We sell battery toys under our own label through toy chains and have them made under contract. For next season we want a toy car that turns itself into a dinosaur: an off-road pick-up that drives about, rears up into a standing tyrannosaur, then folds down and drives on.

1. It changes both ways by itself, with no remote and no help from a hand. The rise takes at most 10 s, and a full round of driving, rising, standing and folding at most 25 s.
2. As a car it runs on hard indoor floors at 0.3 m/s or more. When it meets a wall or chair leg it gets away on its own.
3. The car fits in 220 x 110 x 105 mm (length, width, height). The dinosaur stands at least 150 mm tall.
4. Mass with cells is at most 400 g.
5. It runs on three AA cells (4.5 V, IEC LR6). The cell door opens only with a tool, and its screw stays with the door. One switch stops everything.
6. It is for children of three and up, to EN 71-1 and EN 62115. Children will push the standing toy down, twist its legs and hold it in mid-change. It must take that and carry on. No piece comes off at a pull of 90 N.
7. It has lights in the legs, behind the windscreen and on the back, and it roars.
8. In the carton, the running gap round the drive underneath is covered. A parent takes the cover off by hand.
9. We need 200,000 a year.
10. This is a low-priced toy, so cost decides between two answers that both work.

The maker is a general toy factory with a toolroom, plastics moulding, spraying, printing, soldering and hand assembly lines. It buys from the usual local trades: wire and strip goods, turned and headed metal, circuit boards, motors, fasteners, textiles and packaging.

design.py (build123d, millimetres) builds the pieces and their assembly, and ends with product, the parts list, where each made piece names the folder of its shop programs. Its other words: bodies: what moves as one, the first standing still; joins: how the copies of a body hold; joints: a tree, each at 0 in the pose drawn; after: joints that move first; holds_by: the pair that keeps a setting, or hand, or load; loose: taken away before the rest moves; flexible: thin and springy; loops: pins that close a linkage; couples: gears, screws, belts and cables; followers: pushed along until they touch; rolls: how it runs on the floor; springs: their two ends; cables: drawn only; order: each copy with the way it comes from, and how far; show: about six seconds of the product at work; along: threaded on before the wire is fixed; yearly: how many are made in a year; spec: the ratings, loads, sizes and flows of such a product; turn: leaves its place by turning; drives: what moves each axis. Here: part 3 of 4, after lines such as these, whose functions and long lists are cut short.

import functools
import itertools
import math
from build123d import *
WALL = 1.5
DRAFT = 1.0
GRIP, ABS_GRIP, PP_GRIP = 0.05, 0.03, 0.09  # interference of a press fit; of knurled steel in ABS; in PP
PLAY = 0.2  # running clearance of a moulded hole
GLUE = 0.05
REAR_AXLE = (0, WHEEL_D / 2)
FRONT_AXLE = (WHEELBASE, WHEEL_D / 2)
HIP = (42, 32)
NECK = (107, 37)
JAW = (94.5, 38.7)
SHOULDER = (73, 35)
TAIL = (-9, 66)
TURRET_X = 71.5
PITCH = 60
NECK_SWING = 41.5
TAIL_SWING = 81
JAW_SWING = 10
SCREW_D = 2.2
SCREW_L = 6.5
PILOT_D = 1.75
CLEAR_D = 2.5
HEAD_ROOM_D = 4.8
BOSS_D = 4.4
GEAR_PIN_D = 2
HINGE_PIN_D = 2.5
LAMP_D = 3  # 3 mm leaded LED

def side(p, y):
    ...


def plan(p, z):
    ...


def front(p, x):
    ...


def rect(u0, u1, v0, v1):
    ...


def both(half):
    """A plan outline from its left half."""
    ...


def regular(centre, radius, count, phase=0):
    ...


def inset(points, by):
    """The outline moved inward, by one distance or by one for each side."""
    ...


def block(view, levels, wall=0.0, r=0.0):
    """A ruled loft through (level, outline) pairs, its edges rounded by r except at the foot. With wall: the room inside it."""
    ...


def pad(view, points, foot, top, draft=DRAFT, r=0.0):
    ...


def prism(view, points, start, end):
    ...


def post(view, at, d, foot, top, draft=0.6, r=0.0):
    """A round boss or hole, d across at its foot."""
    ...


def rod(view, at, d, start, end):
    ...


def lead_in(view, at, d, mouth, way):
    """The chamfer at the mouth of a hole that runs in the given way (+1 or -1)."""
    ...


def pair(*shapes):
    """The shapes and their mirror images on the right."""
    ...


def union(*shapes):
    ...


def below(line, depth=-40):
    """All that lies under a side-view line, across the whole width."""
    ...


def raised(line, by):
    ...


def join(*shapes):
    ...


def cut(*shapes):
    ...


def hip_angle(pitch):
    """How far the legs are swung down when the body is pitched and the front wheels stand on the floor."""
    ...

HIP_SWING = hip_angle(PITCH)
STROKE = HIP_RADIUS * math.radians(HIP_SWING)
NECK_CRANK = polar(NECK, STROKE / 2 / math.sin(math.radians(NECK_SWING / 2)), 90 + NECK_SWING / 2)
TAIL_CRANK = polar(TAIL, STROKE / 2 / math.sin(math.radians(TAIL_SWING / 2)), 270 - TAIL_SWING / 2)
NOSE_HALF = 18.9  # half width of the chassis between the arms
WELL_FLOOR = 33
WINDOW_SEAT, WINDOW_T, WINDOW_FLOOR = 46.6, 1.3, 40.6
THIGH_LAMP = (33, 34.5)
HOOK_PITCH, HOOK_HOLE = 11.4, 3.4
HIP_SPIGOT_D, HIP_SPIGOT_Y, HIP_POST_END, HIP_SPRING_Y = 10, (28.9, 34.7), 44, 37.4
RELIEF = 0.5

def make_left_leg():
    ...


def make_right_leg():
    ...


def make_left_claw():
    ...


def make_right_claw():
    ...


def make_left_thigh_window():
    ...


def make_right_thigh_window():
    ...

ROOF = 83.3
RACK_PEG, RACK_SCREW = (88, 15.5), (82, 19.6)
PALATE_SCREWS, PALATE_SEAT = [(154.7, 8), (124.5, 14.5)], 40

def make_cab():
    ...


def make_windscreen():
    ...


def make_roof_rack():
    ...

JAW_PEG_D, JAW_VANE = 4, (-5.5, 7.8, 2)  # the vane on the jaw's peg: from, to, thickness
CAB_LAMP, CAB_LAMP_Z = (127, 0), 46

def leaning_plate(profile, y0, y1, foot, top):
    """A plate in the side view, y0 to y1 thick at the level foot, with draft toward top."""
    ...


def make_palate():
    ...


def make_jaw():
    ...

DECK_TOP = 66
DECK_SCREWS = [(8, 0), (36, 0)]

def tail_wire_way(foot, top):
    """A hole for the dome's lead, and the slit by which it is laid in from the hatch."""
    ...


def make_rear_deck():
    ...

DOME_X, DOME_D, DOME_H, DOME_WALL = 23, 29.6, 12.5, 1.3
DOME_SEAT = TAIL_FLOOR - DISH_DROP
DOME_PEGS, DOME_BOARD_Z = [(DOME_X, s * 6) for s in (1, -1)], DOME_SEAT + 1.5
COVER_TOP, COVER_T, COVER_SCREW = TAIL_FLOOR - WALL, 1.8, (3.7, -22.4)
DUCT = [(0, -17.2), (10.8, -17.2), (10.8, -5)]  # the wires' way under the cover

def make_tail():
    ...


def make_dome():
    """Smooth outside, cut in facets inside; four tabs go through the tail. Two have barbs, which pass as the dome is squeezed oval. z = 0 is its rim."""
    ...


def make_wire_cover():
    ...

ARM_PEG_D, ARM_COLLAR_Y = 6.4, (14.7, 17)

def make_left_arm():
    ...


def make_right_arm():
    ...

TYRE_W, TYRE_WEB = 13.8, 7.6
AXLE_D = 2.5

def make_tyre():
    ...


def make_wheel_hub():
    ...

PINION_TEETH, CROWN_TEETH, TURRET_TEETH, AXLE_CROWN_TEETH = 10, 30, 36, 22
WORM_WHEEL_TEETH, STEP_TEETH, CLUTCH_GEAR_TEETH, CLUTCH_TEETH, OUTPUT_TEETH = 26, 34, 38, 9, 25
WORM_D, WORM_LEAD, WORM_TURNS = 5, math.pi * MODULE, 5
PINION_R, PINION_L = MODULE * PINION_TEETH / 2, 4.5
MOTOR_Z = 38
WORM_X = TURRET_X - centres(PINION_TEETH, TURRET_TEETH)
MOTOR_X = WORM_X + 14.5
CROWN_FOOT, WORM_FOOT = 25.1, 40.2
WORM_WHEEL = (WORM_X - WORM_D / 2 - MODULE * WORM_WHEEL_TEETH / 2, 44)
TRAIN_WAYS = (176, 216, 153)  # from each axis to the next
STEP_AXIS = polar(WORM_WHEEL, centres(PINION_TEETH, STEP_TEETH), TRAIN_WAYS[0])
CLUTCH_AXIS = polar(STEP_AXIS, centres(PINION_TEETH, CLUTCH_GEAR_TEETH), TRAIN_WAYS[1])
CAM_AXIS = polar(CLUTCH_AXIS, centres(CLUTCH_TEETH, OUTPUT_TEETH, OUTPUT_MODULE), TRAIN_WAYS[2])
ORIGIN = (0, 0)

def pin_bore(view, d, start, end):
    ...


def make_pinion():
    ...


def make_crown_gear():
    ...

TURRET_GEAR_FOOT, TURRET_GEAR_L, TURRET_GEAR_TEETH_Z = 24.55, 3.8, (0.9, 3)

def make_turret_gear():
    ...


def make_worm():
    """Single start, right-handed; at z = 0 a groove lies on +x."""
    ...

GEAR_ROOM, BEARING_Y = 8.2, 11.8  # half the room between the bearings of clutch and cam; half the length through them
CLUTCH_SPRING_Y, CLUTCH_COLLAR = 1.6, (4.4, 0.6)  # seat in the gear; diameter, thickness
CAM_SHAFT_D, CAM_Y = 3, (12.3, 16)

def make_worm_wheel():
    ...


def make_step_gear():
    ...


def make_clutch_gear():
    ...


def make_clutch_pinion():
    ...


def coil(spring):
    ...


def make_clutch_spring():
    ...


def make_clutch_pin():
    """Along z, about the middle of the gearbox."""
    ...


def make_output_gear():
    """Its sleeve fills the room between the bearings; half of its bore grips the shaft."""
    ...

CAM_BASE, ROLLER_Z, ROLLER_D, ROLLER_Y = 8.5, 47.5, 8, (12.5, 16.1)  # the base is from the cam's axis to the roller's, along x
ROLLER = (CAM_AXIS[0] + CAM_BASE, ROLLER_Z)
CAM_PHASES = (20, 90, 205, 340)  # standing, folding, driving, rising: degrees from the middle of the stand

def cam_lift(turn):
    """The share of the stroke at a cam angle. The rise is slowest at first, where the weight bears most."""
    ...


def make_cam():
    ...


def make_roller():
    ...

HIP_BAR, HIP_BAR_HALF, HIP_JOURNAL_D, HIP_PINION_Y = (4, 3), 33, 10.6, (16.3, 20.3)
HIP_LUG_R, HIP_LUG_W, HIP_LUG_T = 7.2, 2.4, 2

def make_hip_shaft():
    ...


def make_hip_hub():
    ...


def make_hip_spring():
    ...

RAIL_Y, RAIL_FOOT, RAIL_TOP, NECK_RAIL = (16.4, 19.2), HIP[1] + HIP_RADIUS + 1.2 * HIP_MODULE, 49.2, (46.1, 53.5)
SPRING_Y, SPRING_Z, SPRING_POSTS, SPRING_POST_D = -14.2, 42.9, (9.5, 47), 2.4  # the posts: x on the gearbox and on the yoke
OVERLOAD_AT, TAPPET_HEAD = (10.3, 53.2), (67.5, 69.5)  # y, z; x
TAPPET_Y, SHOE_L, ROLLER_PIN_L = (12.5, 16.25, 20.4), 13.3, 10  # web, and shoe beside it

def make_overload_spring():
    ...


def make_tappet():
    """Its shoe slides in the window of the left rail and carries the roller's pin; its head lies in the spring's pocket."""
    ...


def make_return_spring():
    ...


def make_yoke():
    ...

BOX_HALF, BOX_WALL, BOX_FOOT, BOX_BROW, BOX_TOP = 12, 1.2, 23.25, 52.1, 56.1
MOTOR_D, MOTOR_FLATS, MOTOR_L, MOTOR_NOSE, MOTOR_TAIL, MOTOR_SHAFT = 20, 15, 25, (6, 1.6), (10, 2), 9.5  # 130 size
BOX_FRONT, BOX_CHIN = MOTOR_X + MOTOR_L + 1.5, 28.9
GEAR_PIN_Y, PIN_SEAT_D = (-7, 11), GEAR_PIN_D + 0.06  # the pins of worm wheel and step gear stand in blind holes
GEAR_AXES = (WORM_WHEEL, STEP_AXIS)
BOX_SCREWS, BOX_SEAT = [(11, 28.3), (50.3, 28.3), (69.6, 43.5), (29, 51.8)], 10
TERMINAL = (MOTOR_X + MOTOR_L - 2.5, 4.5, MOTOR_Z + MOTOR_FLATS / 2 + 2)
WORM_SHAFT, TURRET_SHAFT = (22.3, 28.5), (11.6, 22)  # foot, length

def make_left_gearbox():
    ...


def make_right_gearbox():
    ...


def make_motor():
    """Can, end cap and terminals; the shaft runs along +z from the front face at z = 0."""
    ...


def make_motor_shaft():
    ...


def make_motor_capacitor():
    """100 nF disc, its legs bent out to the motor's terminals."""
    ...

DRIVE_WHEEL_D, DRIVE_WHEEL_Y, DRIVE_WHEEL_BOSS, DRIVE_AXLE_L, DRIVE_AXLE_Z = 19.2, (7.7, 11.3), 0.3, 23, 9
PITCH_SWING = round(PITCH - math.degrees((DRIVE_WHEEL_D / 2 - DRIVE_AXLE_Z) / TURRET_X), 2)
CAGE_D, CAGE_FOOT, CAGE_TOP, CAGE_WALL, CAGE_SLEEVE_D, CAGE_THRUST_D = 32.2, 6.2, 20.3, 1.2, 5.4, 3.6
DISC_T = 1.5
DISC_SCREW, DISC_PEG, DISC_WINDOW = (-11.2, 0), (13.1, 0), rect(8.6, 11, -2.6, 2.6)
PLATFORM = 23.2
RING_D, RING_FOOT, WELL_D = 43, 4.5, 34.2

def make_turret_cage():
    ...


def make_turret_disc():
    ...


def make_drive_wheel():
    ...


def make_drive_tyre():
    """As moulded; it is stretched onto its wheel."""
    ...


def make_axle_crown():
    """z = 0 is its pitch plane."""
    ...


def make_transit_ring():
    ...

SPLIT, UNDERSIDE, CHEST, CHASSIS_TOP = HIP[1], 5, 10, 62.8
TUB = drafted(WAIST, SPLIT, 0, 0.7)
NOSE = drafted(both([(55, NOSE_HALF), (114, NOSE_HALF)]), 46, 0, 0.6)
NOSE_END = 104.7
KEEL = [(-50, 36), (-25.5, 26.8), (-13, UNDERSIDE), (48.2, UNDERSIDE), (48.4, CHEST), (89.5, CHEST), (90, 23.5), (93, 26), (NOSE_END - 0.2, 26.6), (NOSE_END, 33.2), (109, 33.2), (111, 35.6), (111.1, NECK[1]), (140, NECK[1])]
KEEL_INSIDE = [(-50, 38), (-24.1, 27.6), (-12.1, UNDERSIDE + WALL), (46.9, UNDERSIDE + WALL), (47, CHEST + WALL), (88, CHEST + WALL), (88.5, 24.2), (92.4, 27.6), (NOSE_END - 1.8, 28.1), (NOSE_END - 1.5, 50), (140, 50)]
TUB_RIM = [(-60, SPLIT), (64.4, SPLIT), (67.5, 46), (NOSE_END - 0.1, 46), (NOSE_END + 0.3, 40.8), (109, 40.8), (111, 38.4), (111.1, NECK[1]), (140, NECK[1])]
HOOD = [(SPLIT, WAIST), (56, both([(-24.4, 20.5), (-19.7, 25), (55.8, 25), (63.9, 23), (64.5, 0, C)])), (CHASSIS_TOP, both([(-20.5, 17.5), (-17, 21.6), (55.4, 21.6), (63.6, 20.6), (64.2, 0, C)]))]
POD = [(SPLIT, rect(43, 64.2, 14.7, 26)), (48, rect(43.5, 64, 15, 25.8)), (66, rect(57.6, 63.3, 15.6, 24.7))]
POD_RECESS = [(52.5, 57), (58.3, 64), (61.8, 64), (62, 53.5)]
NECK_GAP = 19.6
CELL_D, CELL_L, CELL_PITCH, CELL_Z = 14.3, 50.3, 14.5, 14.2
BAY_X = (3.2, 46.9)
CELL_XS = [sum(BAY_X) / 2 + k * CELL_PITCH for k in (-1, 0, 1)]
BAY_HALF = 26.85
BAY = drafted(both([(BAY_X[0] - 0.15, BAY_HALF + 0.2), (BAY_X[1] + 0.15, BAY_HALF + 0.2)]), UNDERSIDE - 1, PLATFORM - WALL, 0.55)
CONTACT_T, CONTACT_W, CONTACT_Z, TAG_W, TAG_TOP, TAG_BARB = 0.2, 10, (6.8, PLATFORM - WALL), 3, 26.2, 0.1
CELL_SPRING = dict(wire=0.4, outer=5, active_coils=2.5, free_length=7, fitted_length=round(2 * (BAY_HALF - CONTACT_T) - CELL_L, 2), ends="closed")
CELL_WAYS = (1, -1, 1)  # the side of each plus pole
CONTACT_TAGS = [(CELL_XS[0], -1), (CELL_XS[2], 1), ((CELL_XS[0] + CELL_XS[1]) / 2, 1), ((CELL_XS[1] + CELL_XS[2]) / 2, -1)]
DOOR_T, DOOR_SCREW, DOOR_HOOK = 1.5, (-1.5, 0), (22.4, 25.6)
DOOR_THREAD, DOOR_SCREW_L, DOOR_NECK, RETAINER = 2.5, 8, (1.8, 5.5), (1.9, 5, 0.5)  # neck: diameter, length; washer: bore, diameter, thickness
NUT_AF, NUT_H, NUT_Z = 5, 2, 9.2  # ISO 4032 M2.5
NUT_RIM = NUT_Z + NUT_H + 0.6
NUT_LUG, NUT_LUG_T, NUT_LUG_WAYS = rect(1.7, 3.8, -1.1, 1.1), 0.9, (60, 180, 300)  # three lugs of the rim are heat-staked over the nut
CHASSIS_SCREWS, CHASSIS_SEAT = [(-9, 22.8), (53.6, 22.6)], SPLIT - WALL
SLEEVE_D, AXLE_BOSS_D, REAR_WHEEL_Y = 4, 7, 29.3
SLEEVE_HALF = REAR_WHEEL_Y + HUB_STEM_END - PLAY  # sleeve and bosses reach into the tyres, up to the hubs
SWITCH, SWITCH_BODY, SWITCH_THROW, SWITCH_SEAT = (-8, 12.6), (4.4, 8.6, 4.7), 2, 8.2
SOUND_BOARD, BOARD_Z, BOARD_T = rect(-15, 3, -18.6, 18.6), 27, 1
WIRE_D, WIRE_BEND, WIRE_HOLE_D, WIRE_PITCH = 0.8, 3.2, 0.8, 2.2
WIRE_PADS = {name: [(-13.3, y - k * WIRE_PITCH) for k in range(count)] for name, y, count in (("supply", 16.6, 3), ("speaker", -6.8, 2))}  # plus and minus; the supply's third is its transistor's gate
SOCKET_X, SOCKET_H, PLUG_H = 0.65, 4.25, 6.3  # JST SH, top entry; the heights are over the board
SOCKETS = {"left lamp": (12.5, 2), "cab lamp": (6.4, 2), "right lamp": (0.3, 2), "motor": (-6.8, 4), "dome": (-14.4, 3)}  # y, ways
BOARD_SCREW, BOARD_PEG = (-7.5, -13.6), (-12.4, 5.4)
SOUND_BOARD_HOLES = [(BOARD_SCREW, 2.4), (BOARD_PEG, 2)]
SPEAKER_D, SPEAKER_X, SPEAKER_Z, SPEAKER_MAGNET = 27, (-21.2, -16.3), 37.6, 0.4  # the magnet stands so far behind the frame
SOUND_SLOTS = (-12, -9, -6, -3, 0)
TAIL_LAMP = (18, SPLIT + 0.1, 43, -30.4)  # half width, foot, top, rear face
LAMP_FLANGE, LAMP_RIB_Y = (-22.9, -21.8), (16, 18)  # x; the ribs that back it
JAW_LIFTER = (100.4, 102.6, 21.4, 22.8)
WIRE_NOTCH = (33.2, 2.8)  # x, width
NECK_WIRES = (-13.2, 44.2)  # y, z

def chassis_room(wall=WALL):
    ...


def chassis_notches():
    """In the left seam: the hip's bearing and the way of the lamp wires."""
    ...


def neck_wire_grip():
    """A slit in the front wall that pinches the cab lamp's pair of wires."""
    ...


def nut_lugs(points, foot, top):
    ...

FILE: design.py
@functools.cache
def chassis_moulding():
    """The lower chassis without the lugs over the door's nut."""
    centre, x0, x1, y0, y1 = (TURRET_X, 0), *JAW_LIFTER
    lifter_top = JAW[1] + (x0 - JAW[0]) * math.tan(math.radians(JAW_SWING)) - JAW_VANE[2] / 2 / math.cos(math.radians(JAW_SWING))
    with BuildPart() as tub:
        join(block(plan, TUB), block(plan, NOSE))
        cut(below(KEEL))
        add(below(TUB_RIM), mode=Mode.INTERSECT)
        join(post(plan, centre, RING_D, RING_FOOT, CHEST + WALL, -DRAFT))
        cut(chassis_room() - below(KEEL_INSIDE))
        cut(pad(plan, rect(NOSE_END, 116, -NOSE_HALF + 2.6, NOSE_HALF - 2.6), 47, 25))
        # battery bay and turret well
        join(block(plan, BAY, -1.35) & block(plan, TUB) - below(KEEL), pad(plan, both([(BAY_X[0] - 1.2, 27.3), (BAY_X[1] + 1.2, 27.3)]), PLATFORM - WALL, PLATFORM, 0))
        join(post(plan, centre, WELL_D + 2.8, CHEST + 1, PLATFORM))
        cut(post(plan, centre, RING_D - 2.6, RING_FOOT - 0.1, CHEST, 1.5) - post(plan, centre, WELL_D + 2.4, RING_FOOT - 0.2, CHEST + 1, -1.5))
        cut(block(plan, BAY), post(plan, centre, WELL_D + 0.2, RING_FOOT - 0.1, PLATFORM + 0.1))
        join(*(pad(plan, rect(x + CELL_PITCH / 2 - 0.8, x + CELL_PITCH / 2 + 0.8, -18, 18), PLATFORM - WALL + 0.1, CELL_Z + 3, 3) for x in CELL_XS[:2]))
        cut(*(prism(plan, rect(x - TAG_W / 2 - 0.02, x + TAG_W / 2 + 0.02, s * (BAY_HALF - 1), s * BAY_HALF), 20, 25) for x, s in CONTACT_TAGS))
        join(*pair(pad(plan, rect(BAY_X[1] + 0.7, BAY_X[1] + 2.2, DOOR_HOOK[0] - 2, DOOR_HOOK[1] + 2), CHEST + 0.1, UNDERSIDE)))
        cut(*pair(prism(front, rect(DOOR_HOOK[0] - 0.2, DOOR_HOOK[1] + 0.2, 6.2, 8), BAY_X[1] - 1, BAY_X[1] + 3)))
        # screw wells and the seats of gearbox, yoke, board, nut, switch, speaker and tail lamp; blocks that stop the hip hubs
        within = block(plan, TUB) - below(KEEL)
        join(*pair(*(post(plan, at, HEAD_ROOM_D + 2.6, SPLIT, UNDERSIDE, -0.6) & within for at in CHASSIS_SCREWS)))
        join(*pair(*(pad(plan, rect(x - 3, x + 3, y + 1, 29), SPLIT, UNDERSIDE + 1, -0.6) & block(plan, TUB, WALL / 2) - below(KEEL) for x, y in CHASSIS_SCREWS)))
        join(*pair(*(pad(plan, rect(x, x + 6, BOX_HALF + 0.05, BOX_HALF + 1.5), PLATFORM - 0.1, 26) for x in (8, 36))), pad(plan, rect(4.4, 5.95, -9, 9), PLATFORM - 0.1, 28))
        saddle = [(-18, 27), (-18, 36), (-BOX_HALF - 0.7, 36), (-BOX_HALF - 0.1, 34.6), (-BOX_HALF, BOX_CHIN - 0.05)]
        join(prism(front, saddle + [(-y, z) for y, z in saddle[::-1]], 92, 96) & pad(plan, rect(93.3, 94.7, -19, 19), 27, 36, 0.6))
        join(*pair(pad(plan, rect(BOX_FRONT + 0.05, NOSE_END - 1, 7, 8.4), 27.6, 34, 0.6), pad(plan, rect(2.2, 3.6, 6, 14), PLATFORM - 0.1, BOARD_Z)))
        join(*pair(pad(plan, rect(6.3, 8.3, RAIL_Y[0] + 0.1, 22), PLATFORM - 0.1, RAIL_FOOT - 0.05, 0.6), pad(plan, rect(6.5, 8.1, RAIL_Y[1] + 0.15, 21.8), RAIL_FOOT - 0.2, RAIL_FOOT + 2.8)))
        join(post(plan, DOOR_SCREW, NUT_AF + 3.2, UNDERSIDE + 1, NUT_RIM), post(plan, BOARD_SCREW, BOSS_D, UNDERSIDE + 1, BOARD_Z), post(plan, BOARD_PEG, 3.6, UNDERSIDE + 1, BOARD_Z) & within,
             post(plan, BOARD_PEG, 1.9, BOARD_Z - 0.1, BOARD_Z + 2, 1, 0.4))
        stop = rect(HIP[0] - HIP_LUG_R - 0.2, HIP[0] - 0.75, HIP_PINION_Y[1] + 0.2, HIP_PINION_Y[1] + HIP_LUG_T + 0.2)
        join(*pair(pad(plan, stop, PLATFORM - 0.1, HIP[1] - HIP_LUG_W / 2 - 0.1, 0.6) - rod(side, HIP, HIP_JOURNAL_D + 0.3, 19, 24)))
        sx, sy = SWITCH
        pocket = rect(sx - SWITCH_BODY[0] / 2, sx + SWITCH_BODY[0] / 2, sy - SWITCH_BODY[1] / 2, sy + SWITCH_BODY[1] / 2)
        join(pad(plan, inset(pocket, -1.5), UNDERSIDE + 1, SWITCH_SEAT + 3))
        join(pad(plan, rect(SPEAKER_X[0] + 0.6, SPEAKER_X[0] + 3, -9, 9), 15, SPLIT - 1, 0.6) & within)
        ribs = (rect(SPEAKER_X[0] + 1, SOUND_BOARD[0][0] - 0.1, 6.6, 8.4), rect(LAMP_FLANGE[1], LAMP_FLANGE[1] + 2.6, *LAMP_RIB_Y))
        join(*pair(*(pad(plan, points, 10, SPLIT + 2.5, 0.55) - below(raised(KEEL, WALL / 2)) for points in ribs)))
        join(*pair(post(side, REAR_AXLE, AXLE_BOSS_D, 28, SLEEVE_HALF)))
        join(*pair(pad(plan, rect(x0, x1, NOSE_HALF - 1, y1), 32.6, 30.6), pad(plan, rect(x0 - 0.1, x1, y0, y1), 32.5, lifter_top, 0.6),
                   pad(plan, rect(x0 - 0.5, x1 + 0.4, NOSE_HALF - 1, NOSE_HALF + 0.2), 32.5, 45.9, 0.6)))
        cut(*pair(*(post(plan, at, HEAD_ROOM_D, CHASSIS_SEAT, 0, -0.6) for at in CHASSIS_SCREWS), *(rod(plan, at, CLEAR_D, 28, 34) for at in CHASSIS_SCREWS)))
        cut(rod(plan, DOOR_SCREW, RETAINER[1] + 0.6, UNDERSIDE - 0.1, UNDERSIDE + RETAINER[2] + 0.2), rod(plan, DOOR_SCREW, DOOR_THREAD + 0.3, UNDERSIDE, NUT_Z + 1), post(plan, BOARD_SCREW, PILOT_D, BOARD_Z + 0.1, 17))
        nut = regular(DOOR_SCREW, (NUT_AF + PLAY / 2) / math.sqrt(3), 6, 30)
        cut(block(plan, [(NUT_Z, nut), (NUT_Z + NUT_H, nut), (NUT_Z + NUT_H + 0.7, inset(nut, -0.35))]))
        cut(prism(plan, inset(pocket, -GLUE), SWITCH_SEAT, 14), prism(plan, rect(sx - 1, sx + 1, sy - 2, sy + 2), 3, 9), pad(plan, inset(pocket, -0.3), UNDERSIDE - 0.1, SWITCH_SEAT - 1.4))
        cut(rod(front, (0, SPEAKER_Z), SPEAKER_D + 2 * GLUE, SPEAKER_X[0], SPEAKER_X[1] - SPEAKER_MAGNET + GLUE), *(pad(plan, rect(-17.4, -14.4, y - 0.8, y + 0.8), 18, 3, 0.6) for y in SOUND_SLOTS))
        # bearings of axle, hips, shoulders and neck; notches for the lamp wires
        cut(rod(side, REAR_AXLE, SLEEVE_D + PLAY, -40, 40), *pair(lead_in(side, REAR_AXLE, SLEEVE_D + PLAY, SLEEVE_HALF, -1), *chassis_notches(), rod(side, SHOULDER, ARM_PEG_D + PLAY, 16, 20)), rod(side, NECK, HINGE_PIN_D + PLAY, -20, 20), neck_wire_grip())
    return tub.part


@functools.cache
def make_lower_chassis():
    with BuildPart() as tub:
        join(chassis_moulding(), *nut_lugs(NUT_LUG, NUT_Z + NUT_H, NUT_Z + NUT_H + NUT_LUG_T))
    return tub.part


def hood_room(wall=WALL):
    return union(block(plan, HOOD, wall), *pair(block(plan, POD, wall)))


def hood_doorways():
    half, _, top, _ = TAIL_LAMP
    return [prism(front, [(-NECK_GAP - 0.3, 30), (-NECK_GAP, 55.6), (-13, 60), (13, 60), (NECK_GAP, 55.6), (NECK_GAP + 0.3, 30)], 60, 70),
            prism(front, [(-half - 0.4, 30), (-half - 0.15, top + 0.15), (half + 0.15, top + 0.15), (half + 0.4, 30)], -27, -21)]


@functools.cache
def make_upper_chassis():
    with BuildPart() as hood:
        join(block(plan, HOOD), *pair(block(plan, POD, r=0.6)))
        cut(*pair(pad(side, POD_RECESS, 27, 23.5, 0) - block(plan, POD, RELIEF)))
        cut(hood_room())
        # openings for the neck, the tail's crank and the tail lamp; bearings of the hips
        cut(*hood_doorways(), pad(plan, both([(-18.8, 12), (2, 12)]), 65, 59))
        cut(*pair(rod(side, HIP, HIP_JOURNAL_D + PLAY, 24, 30)), *tail_wire_way(60, 64))
        # screw bosses, the ribs that hold yoke and gearbox down, and two fingers behind the tail lamp
        inside = hood_room(WALL / 2)
        join(*pair(*(post(plan, at, BOSS_D, SPLIT, DECK_TOP, -0.7) & inside for at in CHASSIS_SCREWS)))
        join(*pair(*(pad(plan, rect(x - 0.9, x + 0.9, RAIL_Y[0] + 0.1, 27), CHASSIS_TOP, top + 0.15, 0.6) & inside for x, top in ((12.5, RAIL_TOP), (43, NECK_RAIL[1])))))
        join(pad(plan, rect(58.2, 59.6, -9, 9), CHASSIS_TOP - 1, BOX_BROW + 0.05, 0.6))
        back, over = LAMP_FLANGE[1] + 0.1, TAIL_LAMP[2] + 1.7
        finger = [(-27, CHASSIS_TOP), (-27, over), (back, over), (back, 40.5), (back + 0.8, 39), (back + 2.6, 39), (back + 2.9, CHASSIS_TOP)]
        join(*pair(leaning_plate(finger, *LAMP_RIB_Y, CHASSIS_TOP, 38) & inside))
        join(*(post(plan, at, BOSS_D, BOX_TOP + 0.05, DECK_TOP - WALL, -0.6) for at in DECK_SCREWS))
        cut(*pair(*(post(plan, at, PILOT_D, SPLIT - 0.1, SPLIT + 8) for at in CHASSIS_SCREWS)), *(post(plan, at, PILOT_D, DECK_TOP, BOX_TOP + 1) for at in DECK_SCREWS))
    return hood.part


@functools.cache
def make_tail_lamp():
    half, foot, top, rear = TAIL_LAMP
    lens = [(LAMP_FLANGE[1], rect(-half, half, foot, top)), (-25.2, rect(-half + 0.1, half - 0.1, foot + 0.1, top - 0.1)), (rear, rect(-half + 1.5, half - 1.5, foot + 2.6, top - 0.8))]
    with BuildPart() as lamp:
        join(block(front, lens, r=0.5), pad(front, rect(-half - 2, half + 2, foot, top + 1.5), *LAMP_FLANGE, 0))
        cut(block(front, lens, 1.3))
    return lamp.part


@functools.cache
def make_battery_door():
    low, (y0, y1) = UNDERSIDE - DOOR_T, DOOR_HOOK
    with BuildPart() as door:
        join(pad(plan, both([(BAY_X[0] - 1.2, 28), (BAY_X[1] + 1.2, 28)]), UNDERSIDE, low, 3, 0.4), pad(plan, rect(DOOR_SCREW[0] - 3.5, BAY_X[0], -3.5, 3.5), UNDERSIDE, low, 3, 0.4))
        cut(rod(plan, DOOR_SCREW, DOOR_THREAD + 0.2, 0, 8), *pair(prism(plan, rect(BAY_X[1] - 1.5, 52, y0 - 0.3, y1 + 0.3), 0, 8)))
        join(*pair(prism(side, [(BAY_X[1] - 3, UNDERSIDE - 0.1), (BAY_X[1] - 2.9, 7.6), (BAY_X[1] + 1.3, 7.6), (BAY_X[1] + 1.3, 6.6), (BAY_X[1] + 0.9, 6.25), (BAY_X[1] - 1.55, 6.25), (BAY_X[1] - 1.5, UNDERSIDE - 0.1)], y0, y1)))
        join(*pair(pad(plan, rect(BAY_X[0] + 2, BAY_X[1] - 2, 12, 13.1), UNDERSIDE - 0.1, CELL_Z - CELL_D / 2 - 0.1, 2)))
    return door.part


CONTACT_HOLE_D, CONTACT_HOLES = 1.5, (19.6, 24.7)  # pilot hole and wire hole


def tag_edge():
    """One edge of the solder tag; its barb bites into the slot."""
    top = CONTACT_Z[1]
    return [(TAG_W / 2, top), (TAG_W / 2, top + 0.4), (TAG_W / 2 + TAG_BARB, top + 0.5), (TAG_W / 2, top + 1.4), (TAG_W / 2, TAG_TOP)]


def contact_plate(xs):
    (low, top), half = CONTACT_Z, max(xs) + CONTACT_W / 2
    edge = [(half, low), (half, top), *tag_edge()]
    return edge + [(-x, y) for x, y in reversed(edge)]


def contact(xs):
    """A flat plate on z = 0 to CONTACT_T, across the cells at xs; y is the height in the car."""
    with BuildPart() as plate:
        join(prism(plan, contact_plate(xs), 0, CONTACT_T))
        cut(*(rod(plan, (0, y), CONTACT_HOLE_D, -1, 1) for y in CONTACT_HOLES))
    return plate.part


def make_end_contact():
    return contact([0])


def make_bridge_contact():
    return contact([-CELL_PITCH / 2, CELL_PITCH / 2])


def make_cell_spring():
    return coil(CELL_SPRING)


# ---------------------------------------------------------------- small pieces
CARRIER_D, CARRIER_H, CARRIER_BOSS = 20.6, 6.4, 2.3
FRONT_WHEEL_GAP = 0.6
STUB_HEAD, STUB_L, KNURL_L = (4.4, 1.2), 9.8, 4.5
REAR_AXLE_HALF = REAR_WHEEL_Y + TYRE_W - 2.3


@functools.cache
def make_wheel_carrier():
    """z = 0 lies on the floor of the wheel well; two hooks snap into its square holes."""
    edge, catch = HOOK_PITCH / 2 + HOOK_HOLE / 2 - 0.05, -WALL - 0.05
    hook = [(edge - 1.25, CARRIER_H - 1), (edge - 1, catch - 1.6), (edge - 0.3, catch - 1.6), (edge + 0.5, catch - 0.4), (edge + 0.5, catch), (edge, catch), (edge - 0.05, CARRIER_H - 1)]
    with BuildPart() as carrier:
        join(post(plan, ORIGIN, CARRIER_D, 0, CARRIER_H, DRAFT, 0.6))
        cut(post(plan, ORIGIN, CARRIER_D - 2.8, -0.1, CARRIER_H - 1.4))
        join(post(plan, ORIGIN, 5.6, CARRIER_H - 1, CARRIER_BOSS))
        cut(*(pad(plan, rect(edge - 0.05, edge + 1.3, -1.9, 1.9), CARRIER_H + 0.1, CARRIER_H - 1.6, 0).rotate(Axis.Z, a) for a in (0, 180)), rod(plan, ORIGIN, AXLE_D + PLAY, 0, 9))
        join(*((prism(side, hook, -2, 2) & pad(plan, rect(0, 12, -1.6, 1.6), CARRIER_H, -4, 0.6)).rotate(Axis.Z, a) for a in (0, 180)))
    return carrier.part


def make_stub_axle():
    """z = 0 under the head."""
    with BuildPart() as stub:
        Cylinder(AXLE_D / 2, STUB_L, align=(Align.CENTER, Align.CENTER, Align.MIN))
        chamfer(stub.edges().sort_by(Axis.Z)[-1], 0.3)
        join(post(plan, ORIGIN, STUB_HEAD[0], 0, -STUB_HEAD[1], 0, 0.4))
    return stub.part


def make_rear_axle():
    with BuildPart() as axle:
        Cylinder(AXLE_D / 2, 2 * REAR_AXLE_HALF)
        chamfer(axle.edges().filter_by(GeomType.CIRCLE), 0.3)
    return axle.part


def make_axle_sleeve():
    """The chassis rears up about it. It lies between the hubs, 0.2 from each."""
    with BuildPart() as sleeve:
        with BuildSketch():
            Circle(SLEEVE_D / 2)
            Circle((AXLE_D + PLAY) / 2, mode=Mode.SUBTRACT)
        extrude(amount=SLEEVE_HALF, both=True)
    return sleeve.part


def make_arm_collar():
    length = ARM_COLLAR_Y[1] - ARM_COLLAR_Y[0]
    with BuildPart() as collar:
        join(rod(plan, ORIGIN, ARM_PEG_D + 3.4, 0, length - 0.1))
        cut(*pin_bore(plan, ARM_PEG_D + GLUE, 0, length - 0.1))
    return collar.part


SWITCH_LEVER = (1.5, 3.9)  # square, length


def make_switch():
    """Slide switch SS12D00; z = 0 is the face that its lever leaves."""
    with BuildPart() as switch:
        Box(*SWITCH_BODY, align=(Align.CENTER, Align.CENTER, Align.MIN))
        with Locations(*((0, y, SWITCH_BODY[2] + 1.5) for y in (-2.5, 0, 2.5))):
            Box(0.4, 0.7, 3)
        cut(prism(plan, rect(-1.3, 1.3, -SWITCH_THROW / 2 - 1.3, SWITCH_THROW / 2 + 1.3), 0.4, 1.9), prism(plan, rect(-0.8, 0.8, -SWITCH_THROW / 2 - 0.8, SWITCH_THROW / 2 + 0.8), -1, 1))
    return switch.part


def make_switch_lever():
    with BuildPart() as lever:
        join(prism(plan, regular(ORIGIN, SWITCH_LEVER[0] / math.sqrt(2), 4, 45), -SWITCH_LEVER[1], 1), prism(plan, rect(-1.25, 1.25, -1.3, 1.3), 0.45, 1.85))
    return lever.part


def make_switch_knob():
    """z = 0 is its face toward the chassis; four crush ribs grip the lever."""
    half = SWITCH_LEVER[0] / 2
    rib = [(half + 0.1, -0.35), (half - 0.1, -0.1), (half - 0.1, 0.1), (half + 0.1, 0.35)]
    with BuildPart() as knob:
        join(pad(plan, rect(-2.3, 2.3, -2.6, 2.6), 0, -3.1, 3, 0.5))
        cut(prism(plan, rect(-half - 0.03, half + 0.03, -half - 0.03, half + 0.03), 1, -2.15))
        join(*(prism(plan, rib, -0.4, -2.2).rotate(Axis.Z, a) for a in (0, 90, 180, 270)))
    return knob.part


def make_speaker():
    """z = 0 is its front."""
    depth = SPEAKER_X[1] - SPEAKER_X[0]
    with BuildPart() as speaker:
        join(rod(plan, ORIGIN, SPEAKER_D, 0, depth - SPEAKER_MAGNET), rod(plan, ORIGIN, 13, 0, depth))
        cut(post(plan, ORIGIN, SPEAKER_D - 3, -0.01, 1.6, 75))
    return speaker.part


def bare_board(shape, holes, pads):
    with BuildPart() as board:
        join(shape)
        cut(*(rod(plan, at, d, -1, 3) for at, d in holes), *(rod(plan, at, WIRE_HOLE_D, -1, 3) for at in pads))
    return board.part


def make_sound_board():
    return bare_board(prism(plan, SOUND_BOARD, 0, BOARD_T), SOUND_BOARD_HOLES, [p for pads in WIRE_PADS.values() for p in pads])


def plug_body(ways, grip=0.0):
    """What goes into the socket; a rib on one side keys it."""
    half = (ways + 1 + grip) / 2
    return prism(plan, [(-1, -half), (0.6, -half), (0.6, half - 0.8), (1, half - 0.8), (1, half), (-1, half)], 1.3, SOCKET_H)


@functools.cache
def make_socket(ways):
    """JST SH, 1 mm pitch; z = 0 lies on the board."""
    with BuildPart() as socket:
        Box(2.9, ways + 2, SOCKET_H, align=(Align.CENTER, Align.CENTER, Align.MIN))
        cut(plug_body(ways))
    return socket.part


@functools.cache
def make_plug(ways):
    with BuildPart() as plug:
        join(plug_body(ways, GRIP), prism(plan, rect(-1.4, 1.4, -ways / 2 - 1, ways / 2 + 1), SOCKET_H, PLUG_H))
    return plug.part


DOME_BOARD_D, DOME_BOARD_HOLES = 21, [((0, y), 2) for _, y in DOME_PEGS]
DOME_PADS = ((-7.8, -1.1), (-7.8, -1.1 - WIRE_PITCH))


def make_dome_board():
    return bare_board(rod(plan, ORIGIN, DOME_BOARD_D, 0, BOARD_T), DOME_BOARD_HOLES, DOME_PADS)


def make_lamp():
    """3 mm LED, its flange on z = 0."""
    with BuildPart() as lamp:
        join(rod(plan, ORIGIN, LAMP_D + 0.8, 0, 1), post(plan, ORIGIN, LAMP_D, 1, 5.16, 0, 1.45), prism(plan, rect(-1.5, 1.5, -0.25, 0.25), -4, 0))
    return lamp.part


def make_cell():
    with BuildPart() as cell:
        Cylinder(CELL_D / 2, CELL_L - 1.2, align=(Align.CENTER, Align.CENTER, Align.MIN))
        chamfer(cell.edges().filter_by(GeomType.CIRCLE), 0.4)
        join(rod(plan, ORIGIN, 5.1, 1, CELL_L))
    return cell.part


def cross_recess():
    return [block(plan, [(1.9, rect(-u, u, -v, v)), (0.7, rect(-0.3, 0.3, -0.3, 0.3))]) for u, v in ((1.2, 0.32), (0.32, 1.2))]


def make_screw():
    with BuildPart() as screw:
        join(post(plan, ORIGIN, 4.2, 0, 1.83, 0, 0.75), rod(plan, ORIGIN, SCREW_D, 0, 1.76 - SCREW_L), post(plan, ORIGIN, SCREW_D, 1.76 - SCREW_L, -SCREW_L, 27))
        cut(*cross_recess())
    return screw.part


def make_door_screw():
    neck_d, neck_l = DOOR_NECK
    with BuildPart() as screw:
        join(post(plan, ORIGIN, 5, 0, 1.8, 0, 0.9), rod(plan, ORIGIN, neck_d, 0, -neck_l), post(plan, ORIGIN, DOOR_THREAD, -neck_l, -DOOR_SCREW_L, 0, 0.3))
        cut(*cross_recess())
    return screw.part


def make_nut():
    with BuildPart() as nut:
        with BuildSketch():
            RegularPolygon(NUT_AF / 2, 6, major_radius=False)
            Circle(DOOR_THREAD / 2, mode=Mode.SUBTRACT)
        extrude(amount=NUT_H)
    return nut.part


M3_WASHER = (3.2, 7, 0.5)  # ISO 7089


def make_washer(bore, d, thickness):
    with BuildPart() as washer:
        join(rod(plan, ORIGIN, d, 0, thickness))
        cut(rod(plan, ORIGIN, bore, -1, 1))
    return washer.part


@functools.cache
def make_pin(d, length, point=None):
    with BuildPart() as pin:
        Cylinder(d / 2, length, align=(Align.CENTER, Align.CENTER, Align.MIN))
        chamfer(pin.edges().filter_by(GeomType.CIRCLE), point or d / 10)
    return pin.part


# These are knurled where they are pressed into plastic.
WORM_POINT, CAM_SHAFT_L = 0.5, BEARING_Y + CAM_Y[1]
NECK_PIN_L, TAIL_PIN_L, CRANK_PIN_L = 45, 57, 22


def make_worm_shaft():
    return make_pin(GEAR_PIN_D, WORM_SHAFT[1], WORM_POINT)


def make_cam_shaft():
    return make_pin(CAM_SHAFT_D, CAM_SHAFT_L)


def make_turret_shaft():
    return make_pin(GEAR_PIN_D, TURRET_SHAFT[1])


def make_drive_axle():
    return make_pin(GEAR_PIN_D, DRIVE_AXLE_L)


def make_neck_pin():
    return make_pin(HINGE_PIN_D, NECK_PIN_L)


def make_tail_pin():
    return make_pin(HINGE_PIN_D, TAIL_PIN_L)


def make_crank_pin():
    return make_pin(HINGE_PIN_D, CRANK_PIN_L)


# ---------------------------------------------------------------- places, with the dinosaur standing
def station(p, y=0.0):
    """The place of a side-view point."""
    return Pos(p[0], y, p[1])


def swing(p, degrees):
    """A turn about an axis across the car; a positive one lifts the front."""
    return station(p) * Rot(0, -degrees, 0) * Pos(-p[0], 0, -p[1])


def meshed(angle, way, teeth, other):
    """The angle of the gear that lies in the given way from one at this angle."""
    return way + 180 + 180 / other - (angle - way) * teeth / other


TURRET_TURN = -100
FLOOR = Rot(0, 0, -90)
BODY = FLOOR * swing(REAR_AXLE, PITCH)
LEGS = BODY * swing(HIP, -HIP_SWING)
HIPS = LEGS * station(HIP)
HEAD = BODY * swing(NECK, -NECK_SWING)
TAIL_OUT = BODY * swing(TAIL, TAIL_SWING)
ARMS = BODY * station(SHOULDER) * Rot(0, PITCH, 0)
YOKE = BODY * Pos(STROKE, 0, 0)
TURRET = BODY * Pos(TURRET_X, 0, 0) * Rot(0, 0, TURRET_TURN)
MOTOR = BODY * station((MOTOR_X, MOTOR_Z)) * Rot(0, -90, 0)
SIDES = (1, -1)  # left, right
OUT = {s: Rot(-90 * s, 0, 0) for s in SIDES}  # z pointing out of that side
UP = Rot(180, 0, 0)  # a screw driven upward

CLUTCH_TURN = meshed(0, TRAIN_WAYS[2] - 180, OUTPUT_TEETH, CLUTCH_TEETH)
STEP_TURN = meshed(CLUTCH_TURN, TRAIN_WAYS[1] - 180, CLUTCH_GEAR_TEETH, PINION_TEETH)
WORM_WHEEL_TURN = meshed(STEP_TURN, TRAIN_WAYS[0] - 180, STEP_TEETH, PINION_TEETH)
WORM_TURN = 180 - 360 * (WORM_WHEEL[1] - WORM_FOOT) / WORM_LEAD - WORM_WHEEL_TURN * WORM_WHEEL_TEETH
GEAR_PIN_L = GEAR_PIN_Y[1] - GEAR_PIN_Y[0]
FRONT_WHEELS = {s: LEGS * station(FRONT_AXLE, s * WELL_FLOOR) * OUT[s] for s in SIDES}
WHEELS = [FRONT_WHEELS[s] * Pos(0, 0, FRONT_WHEEL_GAP) for s in SIDES] + [FLOOR * station(REAR_AXLE, s * REAR_WHEEL_Y) * OUT[s] for s in SIDES]
DRIVE_WHEELS = [TURRET * Pos(0, s * sum(DRIVE_WHEEL_Y) / 2, DRIVE_AXLE_Z) * OUT[s] for s in SIDES]
CONTACTS = [BODY * Pos(x, s * BAY_HALF, 0) * Rot(0, 0, 90 - 90 * s) * Rot(90, 0, 0) for x, s in CONTACT_TAGS]
CELL_SEATS = [BODY * Pos(x, -s * (BAY_HALF - CONTACT_T), CELL_Z) * OUT[s] for x, s in zip(CELL_XS, CELL_WAYS)]
SOCKET_SEATS = {name: BODY * Pos(SOCKET_X, y, BOARD_Z + BOARD_T) for name, (y, _) in SOCKETS.items()}
LAMP_LEADS = ("left lamp", "cab lamp", "right lamp")
SPRING_START = (SPRING_POSTS[0] - SPRING_POST_D / 2, SPRING_Z)
SCREWS = {  # by what they hold
    "gearbox": [BODY * station(p, BOX_SEAT) * OUT[1] for p in BOX_SCREWS],
    "turret": [TURRET * Pos(*DISC_SCREW, CAGE_FOOT - DISC_T) * UP],
    "board": [BODY * Pos(*BOARD_SCREW, BOARD_Z + BOARD_T)],
    "chassis": [BODY * Pos(x, s * y, CHASSIS_SEAT) * UP for x, y in CHASSIS_SCREWS for s in SIDES],
    "cover": [TAIL_OUT * Pos(*COVER_SCREW, COVER_TOP - COVER_T) * UP],
    "deck": [BODY * Pos(*p, DECK_TOP) for p in DECK_SCREWS],
    "rack": [HEAD * Pos(RACK_SCREW[0], s * RACK_SCREW[1], ROOF - WALL) * UP for s in SIDES],
    "palate": [HEAD * Pos(x, s * y, PALATE_SEAT) * UP for x, y in PALATE_SCREWS for s in SIDES],
    "hips": [LEGS * station(HIP, s * (HIP_POST_END + M3_WASHER[2])) * OUT[s] for s in SIDES],
}

if __name__ == "__main__":
    assembly = Compound(children=[
        FLOOR * station(REAR_AXLE) * OUT[1] * make_axle_sleeve(),  # Axle sleeve-1
        FLOOR * station(REAR_AXLE) * OUT[1] * make_rear_axle(),  # Rear axle-1
        *[place * make_tyre() for place in WHEELS],  # Tyre
        *[place * make_wheel_hub() for place in WHEELS],  # Wheel hub
        BODY * make_lower_chassis(),  # Lower chassis-1
        BODY * make_upper_chassis(),  # Upper chassis-1
        BODY * make_rear_deck(),  # Rear deck-1
        BODY * make_tail_lamp(),  # Tail lamp-1
        BODY * make_battery_door(),  # Battery door-1
        BODY * Pos(*DOOR_SCREW, UNDERSIDE - DOOR_T) * UP * make_door_screw(),  # Door screw-1
        BODY * Pos(*DOOR_SCREW, UNDERSIDE) * make_washer(*RETAINER),  # Screw retainer-1
        BODY * Pos(*DOOR_SCREW, NUT_Z) * Rot(0, 0, 30) * make_nut(),  # Door nut-1
        BODY * Pos(TURRET_X, 0, 0) * make_transit_ring(),  # Transit ring-1
        *[place * make_end_contact() for place in CONTACTS[:2]],  # End contact
        *[place * make_bridge_contact() for place in CONTACTS[2:]],  # Bridge contact
        *[place * make_cell_spring() for place in CELL_SEATS],  # Cell spring
        *[place * Pos(0, 0, CELL_SPRING["fitted_length"]) * make_cell() for place in CELL_SEATS],  # Cell
        BODY * Pos(*SWITCH, SWITCH_SEAT) * make_switch(),  # Switch-1
        BODY * Pos(*SWITCH, SWITCH_SEAT) * Pos(0, SWITCH_THROW / 2, 0) * make_switch_lever(),  # Switch lever-1
        BODY * Pos(*SWITCH, SWITCH_SEAT - 1.7) * Pos(0, SWITCH_THROW / 2, 0) * make_switch_knob(),  # Switch knob-1
        BODY * station((SPEAKER_X[0], SPEAKER_Z)) * Rot(0, 90, 0) * make_speaker(),  # Speaker-1
        BODY * Pos(0, 0, BOARD_Z) * make_sound_board(),  # Sound board-1
        *[SOCKET_SEATS[name] * make_socket(SOCKETS[name][1]) for name in LAMP_LEADS],  # Lamp socket
        *[SOCKET_SEATS[name] * make_plug(SOCKETS[name][1]) for name in LAMP_LEADS],  # Lamp plug
        SOCKET_SEATS["motor"] * make_socket(SOCKETS["motor"][1]),  # Motor socket-1
        SOCKET_SEATS["motor"] * make_plug(SOCKETS["motor"][1]),  # Motor plug-1
        SOCKET_SEATS["dome"] * make_socket(SOCKETS["dome"][1]),  # Dome socket-1
        SOCKET_SEATS["dome"] * make_plug(SOCKETS["dome"][1]),  # Dome plug-1
        BODY * make_left_gearbox(),  # Left gearbox half-1
        BODY * make_right_gearbox(),  # Right gearbox half-1
        MOTOR * make_motor(),  # Motor-1
        MOTOR * make_motor_shaft(),  # Motor shaft-1

        BODY * Pos(TERMINAL[0], 0, TERMINAL[2] - 0.6) * make_motor_capacitor(),  # Motor capacitor-1
        MOTOR * Pos(0, 0, MOTOR_SHAFT - PINION_L) * Rot(0, 0, 180 / PINION_TEETH) * make_pinion(),  # Pinion-1
        TURRET * Pos(0, 0, TURRET_SHAFT[0]) * Rot(0, 0, 90) * make_pinion(),  # Pinion-2
        BODY * Pos(WORM_X, 0, WORM_SHAFT[0]) * make_worm_shaft(),  # Worm shaft-1
        BODY * Pos(WORM_X, 0, CROWN_FOOT) * make_crown_gear(),  # Crown gear-1
        BODY * Pos(WORM_X, 0, WORM_FOOT) * Rot(0, 0, WORM_TURN) * make_worm(),  # Worm-1
        BODY * Pos(TURRET_X, 0, TURRET_SHAFT[0]) * make_turret_shaft(),  # Turret shaft-1
        BODY * Pos(TURRET_X, 0, TURRET_GEAR_FOOT) * Rot(0, 0, meshed(0, 0, PINION_TEETH, TURRET_TEETH)) * make_turret_gear(),  # Turret gear-1
        *[BODY * station(p, GEAR_PIN_Y[0]) * OUT[1] * make_pin(GEAR_PIN_D, GEAR_PIN_L) for p in GEAR_AXES],  # Gear pin
        BODY * station(CLUTCH_AXIS) * OUT[1] * make_clutch_pin(),  # Clutch pin-1
        BODY * station(WORM_WHEEL) * Rot(0, -WORM_WHEEL_TURN, 0) * make_worm_wheel(),  # Worm wheel-1
        BODY * station(STEP_AXIS) * Rot(0, -STEP_TURN, 0) * make_step_gear(),  # Step gear-1
        BODY * station(CLUTCH_AXIS) * Rot(0, -CLUTCH_TURN, 0) * make_clutch_gear(),  # Clutch gear-1
        BODY * station(CLUTCH_AXIS) * Rot(0, -CLUTCH_TURN, 0) * make_clutch_pinion(),  # Clutch pinion-1
        BODY * station(CLUTCH_AXIS, CLUTCH_SPRING_Y) * OUT[1] * make_clutch_spring(),  # Clutch spring-1
        BODY * station(CAM_AXIS, -BEARING_Y) * OUT[1] * make_cam_shaft(),  # Cam shaft-1
        BODY * station(CAM_AXIS) * make_output_gear(),  # Output gear-1
        BODY * station(CAM_AXIS) * make_cam(),  # Cam-1
        YOKE * make_yoke(),  # Yoke-1
        YOKE * make_tappet(),  # Tappet-1
        YOKE * station(ROLLER, ROLLER_Y[0] - 0.1) * OUT[1] * make_pin(GEAR_PIN_D, ROLLER_PIN_L),  # Roller pin-1
        YOKE * station(ROLLER, ROLLER_Y[0]) * OUT[1] * make_roller(),  # Roller-1
        YOKE * Pos(TAPPET_HEAD[1], *OVERLOAD_AT) * Rot(0, 90, 0) * make_overload_spring(),  # Overload spring-1
        BODY * station(SPRING_START, SPRING_Y) * Rot(0, 90, 0) * make_return_spring(),  # Return spring-1
        TURRET * make_turret_cage(),  # Turret cage-1
        TURRET * make_turret_disc(),  # Turret disc-1
        TURRET * Pos(0, -DRIVE_AXLE_L / 2, DRIVE_AXLE_Z) * OUT[1] * make_drive_axle(),  # Drive axle-1
        TURRET * Pos(0, PINION_R, DRIVE_AXLE_Z) * OUT[-1] * make_axle_crown(),  # Axle crown-1
        *[place * make_drive_wheel() for place in DRIVE_WHEELS],  # Drive wheel
        *[place * make_drive_tyre() for place in DRIVE_WHEELS],  # Drive tyre
        HIPS * make_hip_shaft(),  # Hip shaft-1
        *[HIPS * Rot(90 - 90 * s, 0, 0) * make_hip_hub() for s in SIDES],  # Hip hub
        *[LEGS * station(HIP, s * HIP_SPRING_Y) * OUT[s] * make_hip_spring() for s in SIDES],  # Hip spring
        *[LEGS * station(HIP, s * HIP_POST_END) * OUT[s] * make_washer(*M3_WASHER) for s in SIDES],  # Hip washer
        LEGS * make_left_leg(),  # Left leg-1
        LEGS * make_right_leg(),  # Right leg-1
        LEGS * make_left_claw(),  # Left claw-1
        LEGS * make_right_claw(),  # Right claw-1
        LEGS * make_left_thigh_window(),  # Left thigh window-1
        LEGS * make_right_thigh_window(),  # Right thigh window-1
        *[LEGS * station(THIGH_LAMP, s * (WINDOW_FLOOR - WALL - 1)) * OUT[s] * Rot(0, 0, 90) * make_lamp() for s in SIDES],  # Thigh lamp
        *[FRONT_WHEELS[s] * make_wheel_carrier() for s in SIDES],  # Wheel carrier
        *[FRONT_WHEELS[s] * Pos(0, 0, CARRIER_BOSS - 0.1) * make_stub_axle() for s in SIDES],  # Stub axle
        ARMS * make_left_arm(),  # Left arm-1
        ARMS * make_right_arm(),  # Right arm-1
        *[ARMS * Pos(0, s * ARM_COLLAR_Y[0], 0) * OUT[s] * make_arm_collar() for s in SIDES],  # Arm collar
        HEAD * make_cab(),  # Cab-1
        HEAD * make_windscreen(),  # Windscreen-1
        HEAD * make_roof_rack(),  # Roof rack-1
        HEAD * make_palate(),  # Palate-1
        HEAD * make_jaw(),  # Jaw-1
        HEAD * Pos(*CAB_LAMP, CAB_LAMP_Z - 1) * Rot(0, 0, 90) * make_lamp(),  # Cab lamp-1
        *[HEAD * station(p, -NECK_PIN_L / 2) * OUT[1] * make_neck_pin() for p in (NECK, NECK_CRANK)],  # Neck pin
        TAIL_OUT * make_tail(),  # Tail-1
        TAIL_OUT * Pos(DOME_X, 0, DOME_SEAT) * make_dome(),  # Dome-1
        TAIL_OUT * make_wire_cover(),  # Wire cover-1
        TAIL_OUT * Pos(DOME_X, 0, DOME_BOARD_Z) * make_dome_board(),  # Dome board-1
        TAIL_OUT * station(TAIL, -TAIL_PIN_L / 2) * OUT[1] * make_tail_pin(),  # Tail pin-1
        TAIL_OUT * station(TAIL_CRANK, -CRANK_PIN_L / 2) * OUT[1] * make_crank_pin(),  # Crank pin-1
        *[place * make_screw() for places in SCREWS.values() for place in places],  # Screw
    ])


# ---------------------------------------------------------------- the product
def spot(frame, x, y, z):
    return [round(v, 4) for v in (frame * Pos(x, y, z)).position]


def way(frame, x, y, z):
    return [round(v, 5) for v in (frame * Pos(x, y, z)).position - frame.position]


def copies(name, *numbers):
    return [f"{name}-{k}" for k in numbers]


def screws(use):
    uses = [name for name, places in SCREWS.items() for _ in places]
    return [f"Screw-{k + 1}" for k, name in enumerate(uses) if name == use]


def made(material, finish, *names, **more):
    return {name: {"folder": name.lower().replace(" ", "_"), "material": material, "finish": finish, **more} for name in names}


def hinge(name, on, moves, frame, point, axis, **more):
    return {"name": name, "type": "hinge", "on": on, "moves": moves, "at": spot(frame, *point), "axis": way(frame, *axis), **more}


def cross_hinge(name, on, moves, frame, p, y=0, hand=1, **more):
    """A hinge across the car; with hand 1 a positive turn lifts the front."""
    return hinge(name, on, moves, frame, (p[0], y, p[1]), (0, -hand, 0), **more)


def gears(follows, drive, ratio, follower, driver):
    return {"follows": follows, "drive": drive, "ratio": ratio, "between": [follower, driver]}


def put(names, frame=None, *moves):
    """A step of the assembly; the moves lead from the place outward."""
    step = {"put": [names] if isinstance(names, str) else names}
    if len(moves) == 1:
        travel = math.hypot(*moves[0])
        return step | {"from": way(frame, *(v / travel for v in moves[0])), "travel": travel}
    return step | ({"path": [way(frame, *move) for move in moves]} if moves else {})


def rolled_in(name, x, degrees, *moves):
    """A gear on an upright shaft, which rolls on its mate at this x as the shaft enters its notches."""
    return put(name, BODY, *moves) | {"turn": {"at": spot(BODY, x, 0, 0), "axis": way(BODY, 0, 0, 1), "angle": degrees}}


def group(name, *steps):
    return {"group": name, "steps": list(steps)}


def lead(colour, *corners):
    """An insulated 28 AWG wire by its corners (body, x, y, z) as drawn in the car. They are rounded; between two bodies it hangs free."""
    frames, through = {"chassis": BODY, "legs": LEGS, "head": HEAD, "tail": TAIL_OUT}, []
    for body, run in itertools.groupby(corners, lambda corner: corner[0]):
        line = [Vector(corner[1:]) for corner in run]
        for a, b in zip(line, line[1:]):
            length, along = (b - a).length, (b - a).normalized()
            stops = {0 if a is line[0] else min(WIRE_BEND, length / 2), length if b is line[-1] else max(length - WIRE_BEND, length / 2)}
            through += [[body, spot(frames[body], *(a + along * stop)), way(frames[body], *along)] for stop in sorted(stops)]
    return {"d": WIRE_D, "finish": f"{colour} plastic", "through": through}


def flex(starts, route, ends, colour="red"):
    """A plus and a minus wire side by side."""
    line = [Vector(corner[1:]) for corner in (starts[0], *route, ends[0])]
    headings = [(after - here).normalized() + (here - before).normalized() for before, here, after in zip(line, line[1:], line[2:])]
    aside = [heading.cross(Vector(0, 0, 1)).normalized() * WIRE_D * 0.55 for heading in headings]
    return [lead(shade, start, *((corner[0], *(here + s * step)) for corner, here, step in zip(route, line[1:], aside)), end)
            for s, shade, start, end in zip((-1, 1), (colour, "black"), starts, ends)]


def on(body, *points):
    return [(body, *p) for p in points]


def pads(name, z=BOARD_Z + BOARD_T):
    return on("chassis", *((*p, z) for p in WIRE_PADS[name]))


def plug(name):
    """Where the plus and the minus wire leave a plug."""
    y, ways = SOCKETS[name]
    return on("chassis", *((SOCKET_X, y + s * (ways - 1) / 2, BOARD_Z + BOARD_T + PLUG_H) for s in (1, -1)))


def thigh_wires(s, *start):
    """Out through the notch beside the hip, and to the lamp in a loop that unwinds as the leg swings."""
    x, lamp_y = WIRE_NOTCH[0], s * (WINDOW_FLOOR - WALL - 4.6)
    route = on("chassis", *start, (x - 3, 23.4 * s, 30.6), (x, 28.2 * s, 30.6)) + on("legs", (30, 34.7 * s, 27.8), (24.4, 36 * s, 28.7), (24.7, lamp_y, 34.5))
    return flex(plug(f"{HANDS[s].lower()} lamp"), route, on("legs", *((THIGH_LAMP[0], lamp_y, THIGH_LAMP[1] + dz) for dz in (1.3, -1.3))), "blue")


def wiring():
    # Cells, switch and speaker are soldered to the board in the open chassis; every other lead ends in a plug. The dome's has a loop, to plug it in under the raised top
    (minus_x, _), (plus_x, _), *_ = CONTACT_TAGS
    tag_y, tag_z, pin_z, duct_z = BAY_HALF - CONTACT_T, CONTACT_HOLES[1], SWITCH_SEAT + SWITCH_BODY[2] + 2.6, COVER_TOP - WIRE_D / 2
    (sx, sy), (plus, minus, gate), duct_y = SWITCH, pads("supply", BOARD_Z), DUCT[0][1]
    return [
        lead("red", *on("chassis", (plus_x, tag_y, tag_z), (35, 24.2, 24.8), (1, 24, 24.8), (-6, 16, 24), (sx, sy + 2.5, pin_z))),
        # The supply only passes the switch's outer pin; its contacts feed the gate
        lead("red", *on("chassis", (sx, sy + 2.5, pin_z - 1.2), (sx - 2.2, sy + 2.7, pin_z + 1), (*plus[1:3], 22.5)), plus),
        lead("white", *on("chassis", (sx, sy, pin_z), (sx - 1, sy, 20), (*gate[1:3], 22.5)), gate),
        lead("black", *on("chassis", (minus_x, -tag_y, tag_z), (4, -24.2, 25), (-2.5, -17, 25), (-3.5, 6, 24), (*minus[1:3], 22.5)), minus),
        *flex(plug("motor"), on("chassis", (1.2, -7.4, 38.4), (7, -14.6, 36), (24, -15, 28), (52, -15.2, 28), (65, -15.2, 48.1), (88, -2, 48.1)),
              on("chassis", *((TERMINAL[0] - 0.6, s * TERMINAL[1], TERMINAL[2] + 0.1) for s in (1, -1)))),
        *flex(plug("cab lamp"), on("chassis", (0.8, 5.6, 41), (3.4, -13, 40), (24, -13.2, 28.6), (53, -13.2, 28.6), (63, *NECK_WIRES), (NOSE_END - 1, *NECK_WIRES))
              + on("head", (114, 0, 41.8), (122, 0, 41.4)), on("head", *((CAB_LAMP[0], -s * 0.9, CAB_LAMP_Z - 4.6) for s in (1, -1))), "blue"),
        *thigh_wires(1, (0.6, 13, 38), (1.6, 24.4, 34)),
        *thigh_wires(-1, (0.2, 0, 38), (-3.4, -8, 36), (-2.6, -24.4, 33.4)),
        *flex(pads("speaker"), on("chassis", (-11.5, -7, 35)), on("chassis", *((SPEAKER_X[1] - SPEAKER_MAGNET, y, 39) for y in (-8, -10.5))), "white"),
        *flex(plug("dome"), on("chassis", (0.4, -15, 38), (1, -23.6, 36.4), (24, -23.6, 38), (24, -22.6, 46), (-2.6, -22.2, 46.5), (-2.6, -21.6, 55.5), (-1.8, duct_y, 60), (-2.2, duct_y, 66.4))
              + on("tail", (0.4, duct_y, duct_z), (11.2, duct_y - 0.2, duct_z), (11.2, -11.5, 72.2), (11.4, -8, 72.4), (12.2, -5.4, 75.4)),
              on("tail", *((DOME_X + x, y, DOME_BOARD_Z) for x, y in DOME_PADS))),
    ]


def pitch_at(turn):
    """How far the body has come down at a cam angle."""
    low, high = 0, PITCH
    while high - low > 0.001:
        low, high = ((low + high) / 2, high) if hip_angle((low + high) / 2) < HIP_SWING * cam_lift(turn % 360) else (low, (low + high) / 2)
    return min(round(PITCH - low, 2), PITCH_SWING)


GREEN, GREY, BLACK, SILVER, SMOKED = "#7dc21e plastic", "#b9bbbe plastic", "#1d1f21 plastic", "silver paint", "#6a6650 translucent plastic"
HANDS = {1: "Left", -1: "Right"}
NUMBER = {1: 1, -1: 2}
MOTOR_NAME = "brushed DC motor, 130 size, 4.5 V, 9000 rpm"
SWITCH_NAME = "slide switch SS12D00, 0.5 A 50 V"
CAM_RATIO = CROWN_TEETH * WORM_WHEEL_TEETH * STEP_TEETH * CLUTCH_GEAR_TEETH / PINION_TEETH**3 * OUTPUT_TEETH / CLUTCH_TEETH
CONTACT_PLATES = [*copies("End contact", 1, 2), *copies("Bridge contact", 1, 2)]
SPRUNG_PLATES = dict(zip(copies("Cell spring", 1, 2, 3), ("End contact-1", *copies("Bridge contact", 1, 2))))
BOARD_SOCKETS, PLUGS = ([*copies(f"Lamp {part}", 1, 2, 3), f"Motor {part}-1", f"Dome {part}-1"] for part in ("socket", "plug"))
WHEEL_RATIO = CROWN_TEETH * TURRET_TEETH * AXLE_CROWN_TEETH / PINION_TEETH**3


def stage(turn):
    """Where drive wheels and yoke stand at a cam angle."""
    return {"drive wheels": round(turn * CAM_RATIO / WHEEL_RATIO, 2), "yoke": round(STROKE * (1 - cam_lift(turn % 360)), 3)}


def driven(turn, distance=120):
    """It rolls only while the turret is on the floor."""
    _, start, end, _ = CAM_PHASES
    return round(distance * min(max((turn - start) / (end - start), 0), 1), 1)


product = {
    "name": "Transforming dinosaur toy car",
    "yearly": 200000,
    "pieces": {
        **made("ABS", GREEN, "Cab", "Left leg", "Right leg", "Rear deck"),
        **made("ABS", GREY, "Roof rack", "Palate", "Jaw", "Left arm", "Right arm", "Tail", "Wire cover", "Wheel hub"),
        **made("ABS", SILVER, "Left claw", "Right claw"),
        **made("ABS", BLACK, "Lower chassis", set=True),
        **made("ABS", BLACK, "Upper chassis", "Battery door", "Left gearbox half", "Right gearbox half", "Turret disc", "Wheel carrier", "Arm collar"),
        **made("ABS", "#d0201c plastic", "Switch knob", "Tail lamp"),
        **made("PC", SMOKED, "Windscreen", "Dome"),
        **made("PC", "#2440c8 translucent plastic", "Left thigh window", "Right thigh window"),
        **made("PP", BLACK, "Tyre"),
        **made("PP", "clear", "Transit ring", flexible=True),
        **made("TPE", BLACK, "Drive tyre"),
        **made("acetal (POM)", BLACK, "Yoke", "Tappet", "Hip hub", "Turret cage", "Drive wheel", "Axle sleeve"),
        **made("acetal (POM)", "white plastic", "Pinion", "Crown gear", "Worm", "Turret gear", "Axle crown", "Worm wheel", "Step gear", "Clutch gear", "Clutch pinion", "Output gear", "Cam", "Roller"),
        **made("mild steel S235", "steel", "Hip shaft"),
        **made("cold-heading steel C10C", "steel", "Stub axle", "Rear axle", "Worm shaft", "Turret shaft", "Clutch pin", "Cam shaft", "Drive axle", "Neck pin", "Tail pin", "Crank pin"),
        **made("spring steel", "steel", "Clutch spring", "Return spring", "Overload spring", "Hip spring"),
        **made("spring steel", "nickel", "Cell spring"),
        **made("steel DC01", "nickel", "End contact", "Bridge contact"),
        **made("FR4", "green", "Sound board", "Dome board"),
        "Motor": {"bought": MOTOR_NAME, "material": "mild steel S235", "finish": "zinc steel", "grams": 16},
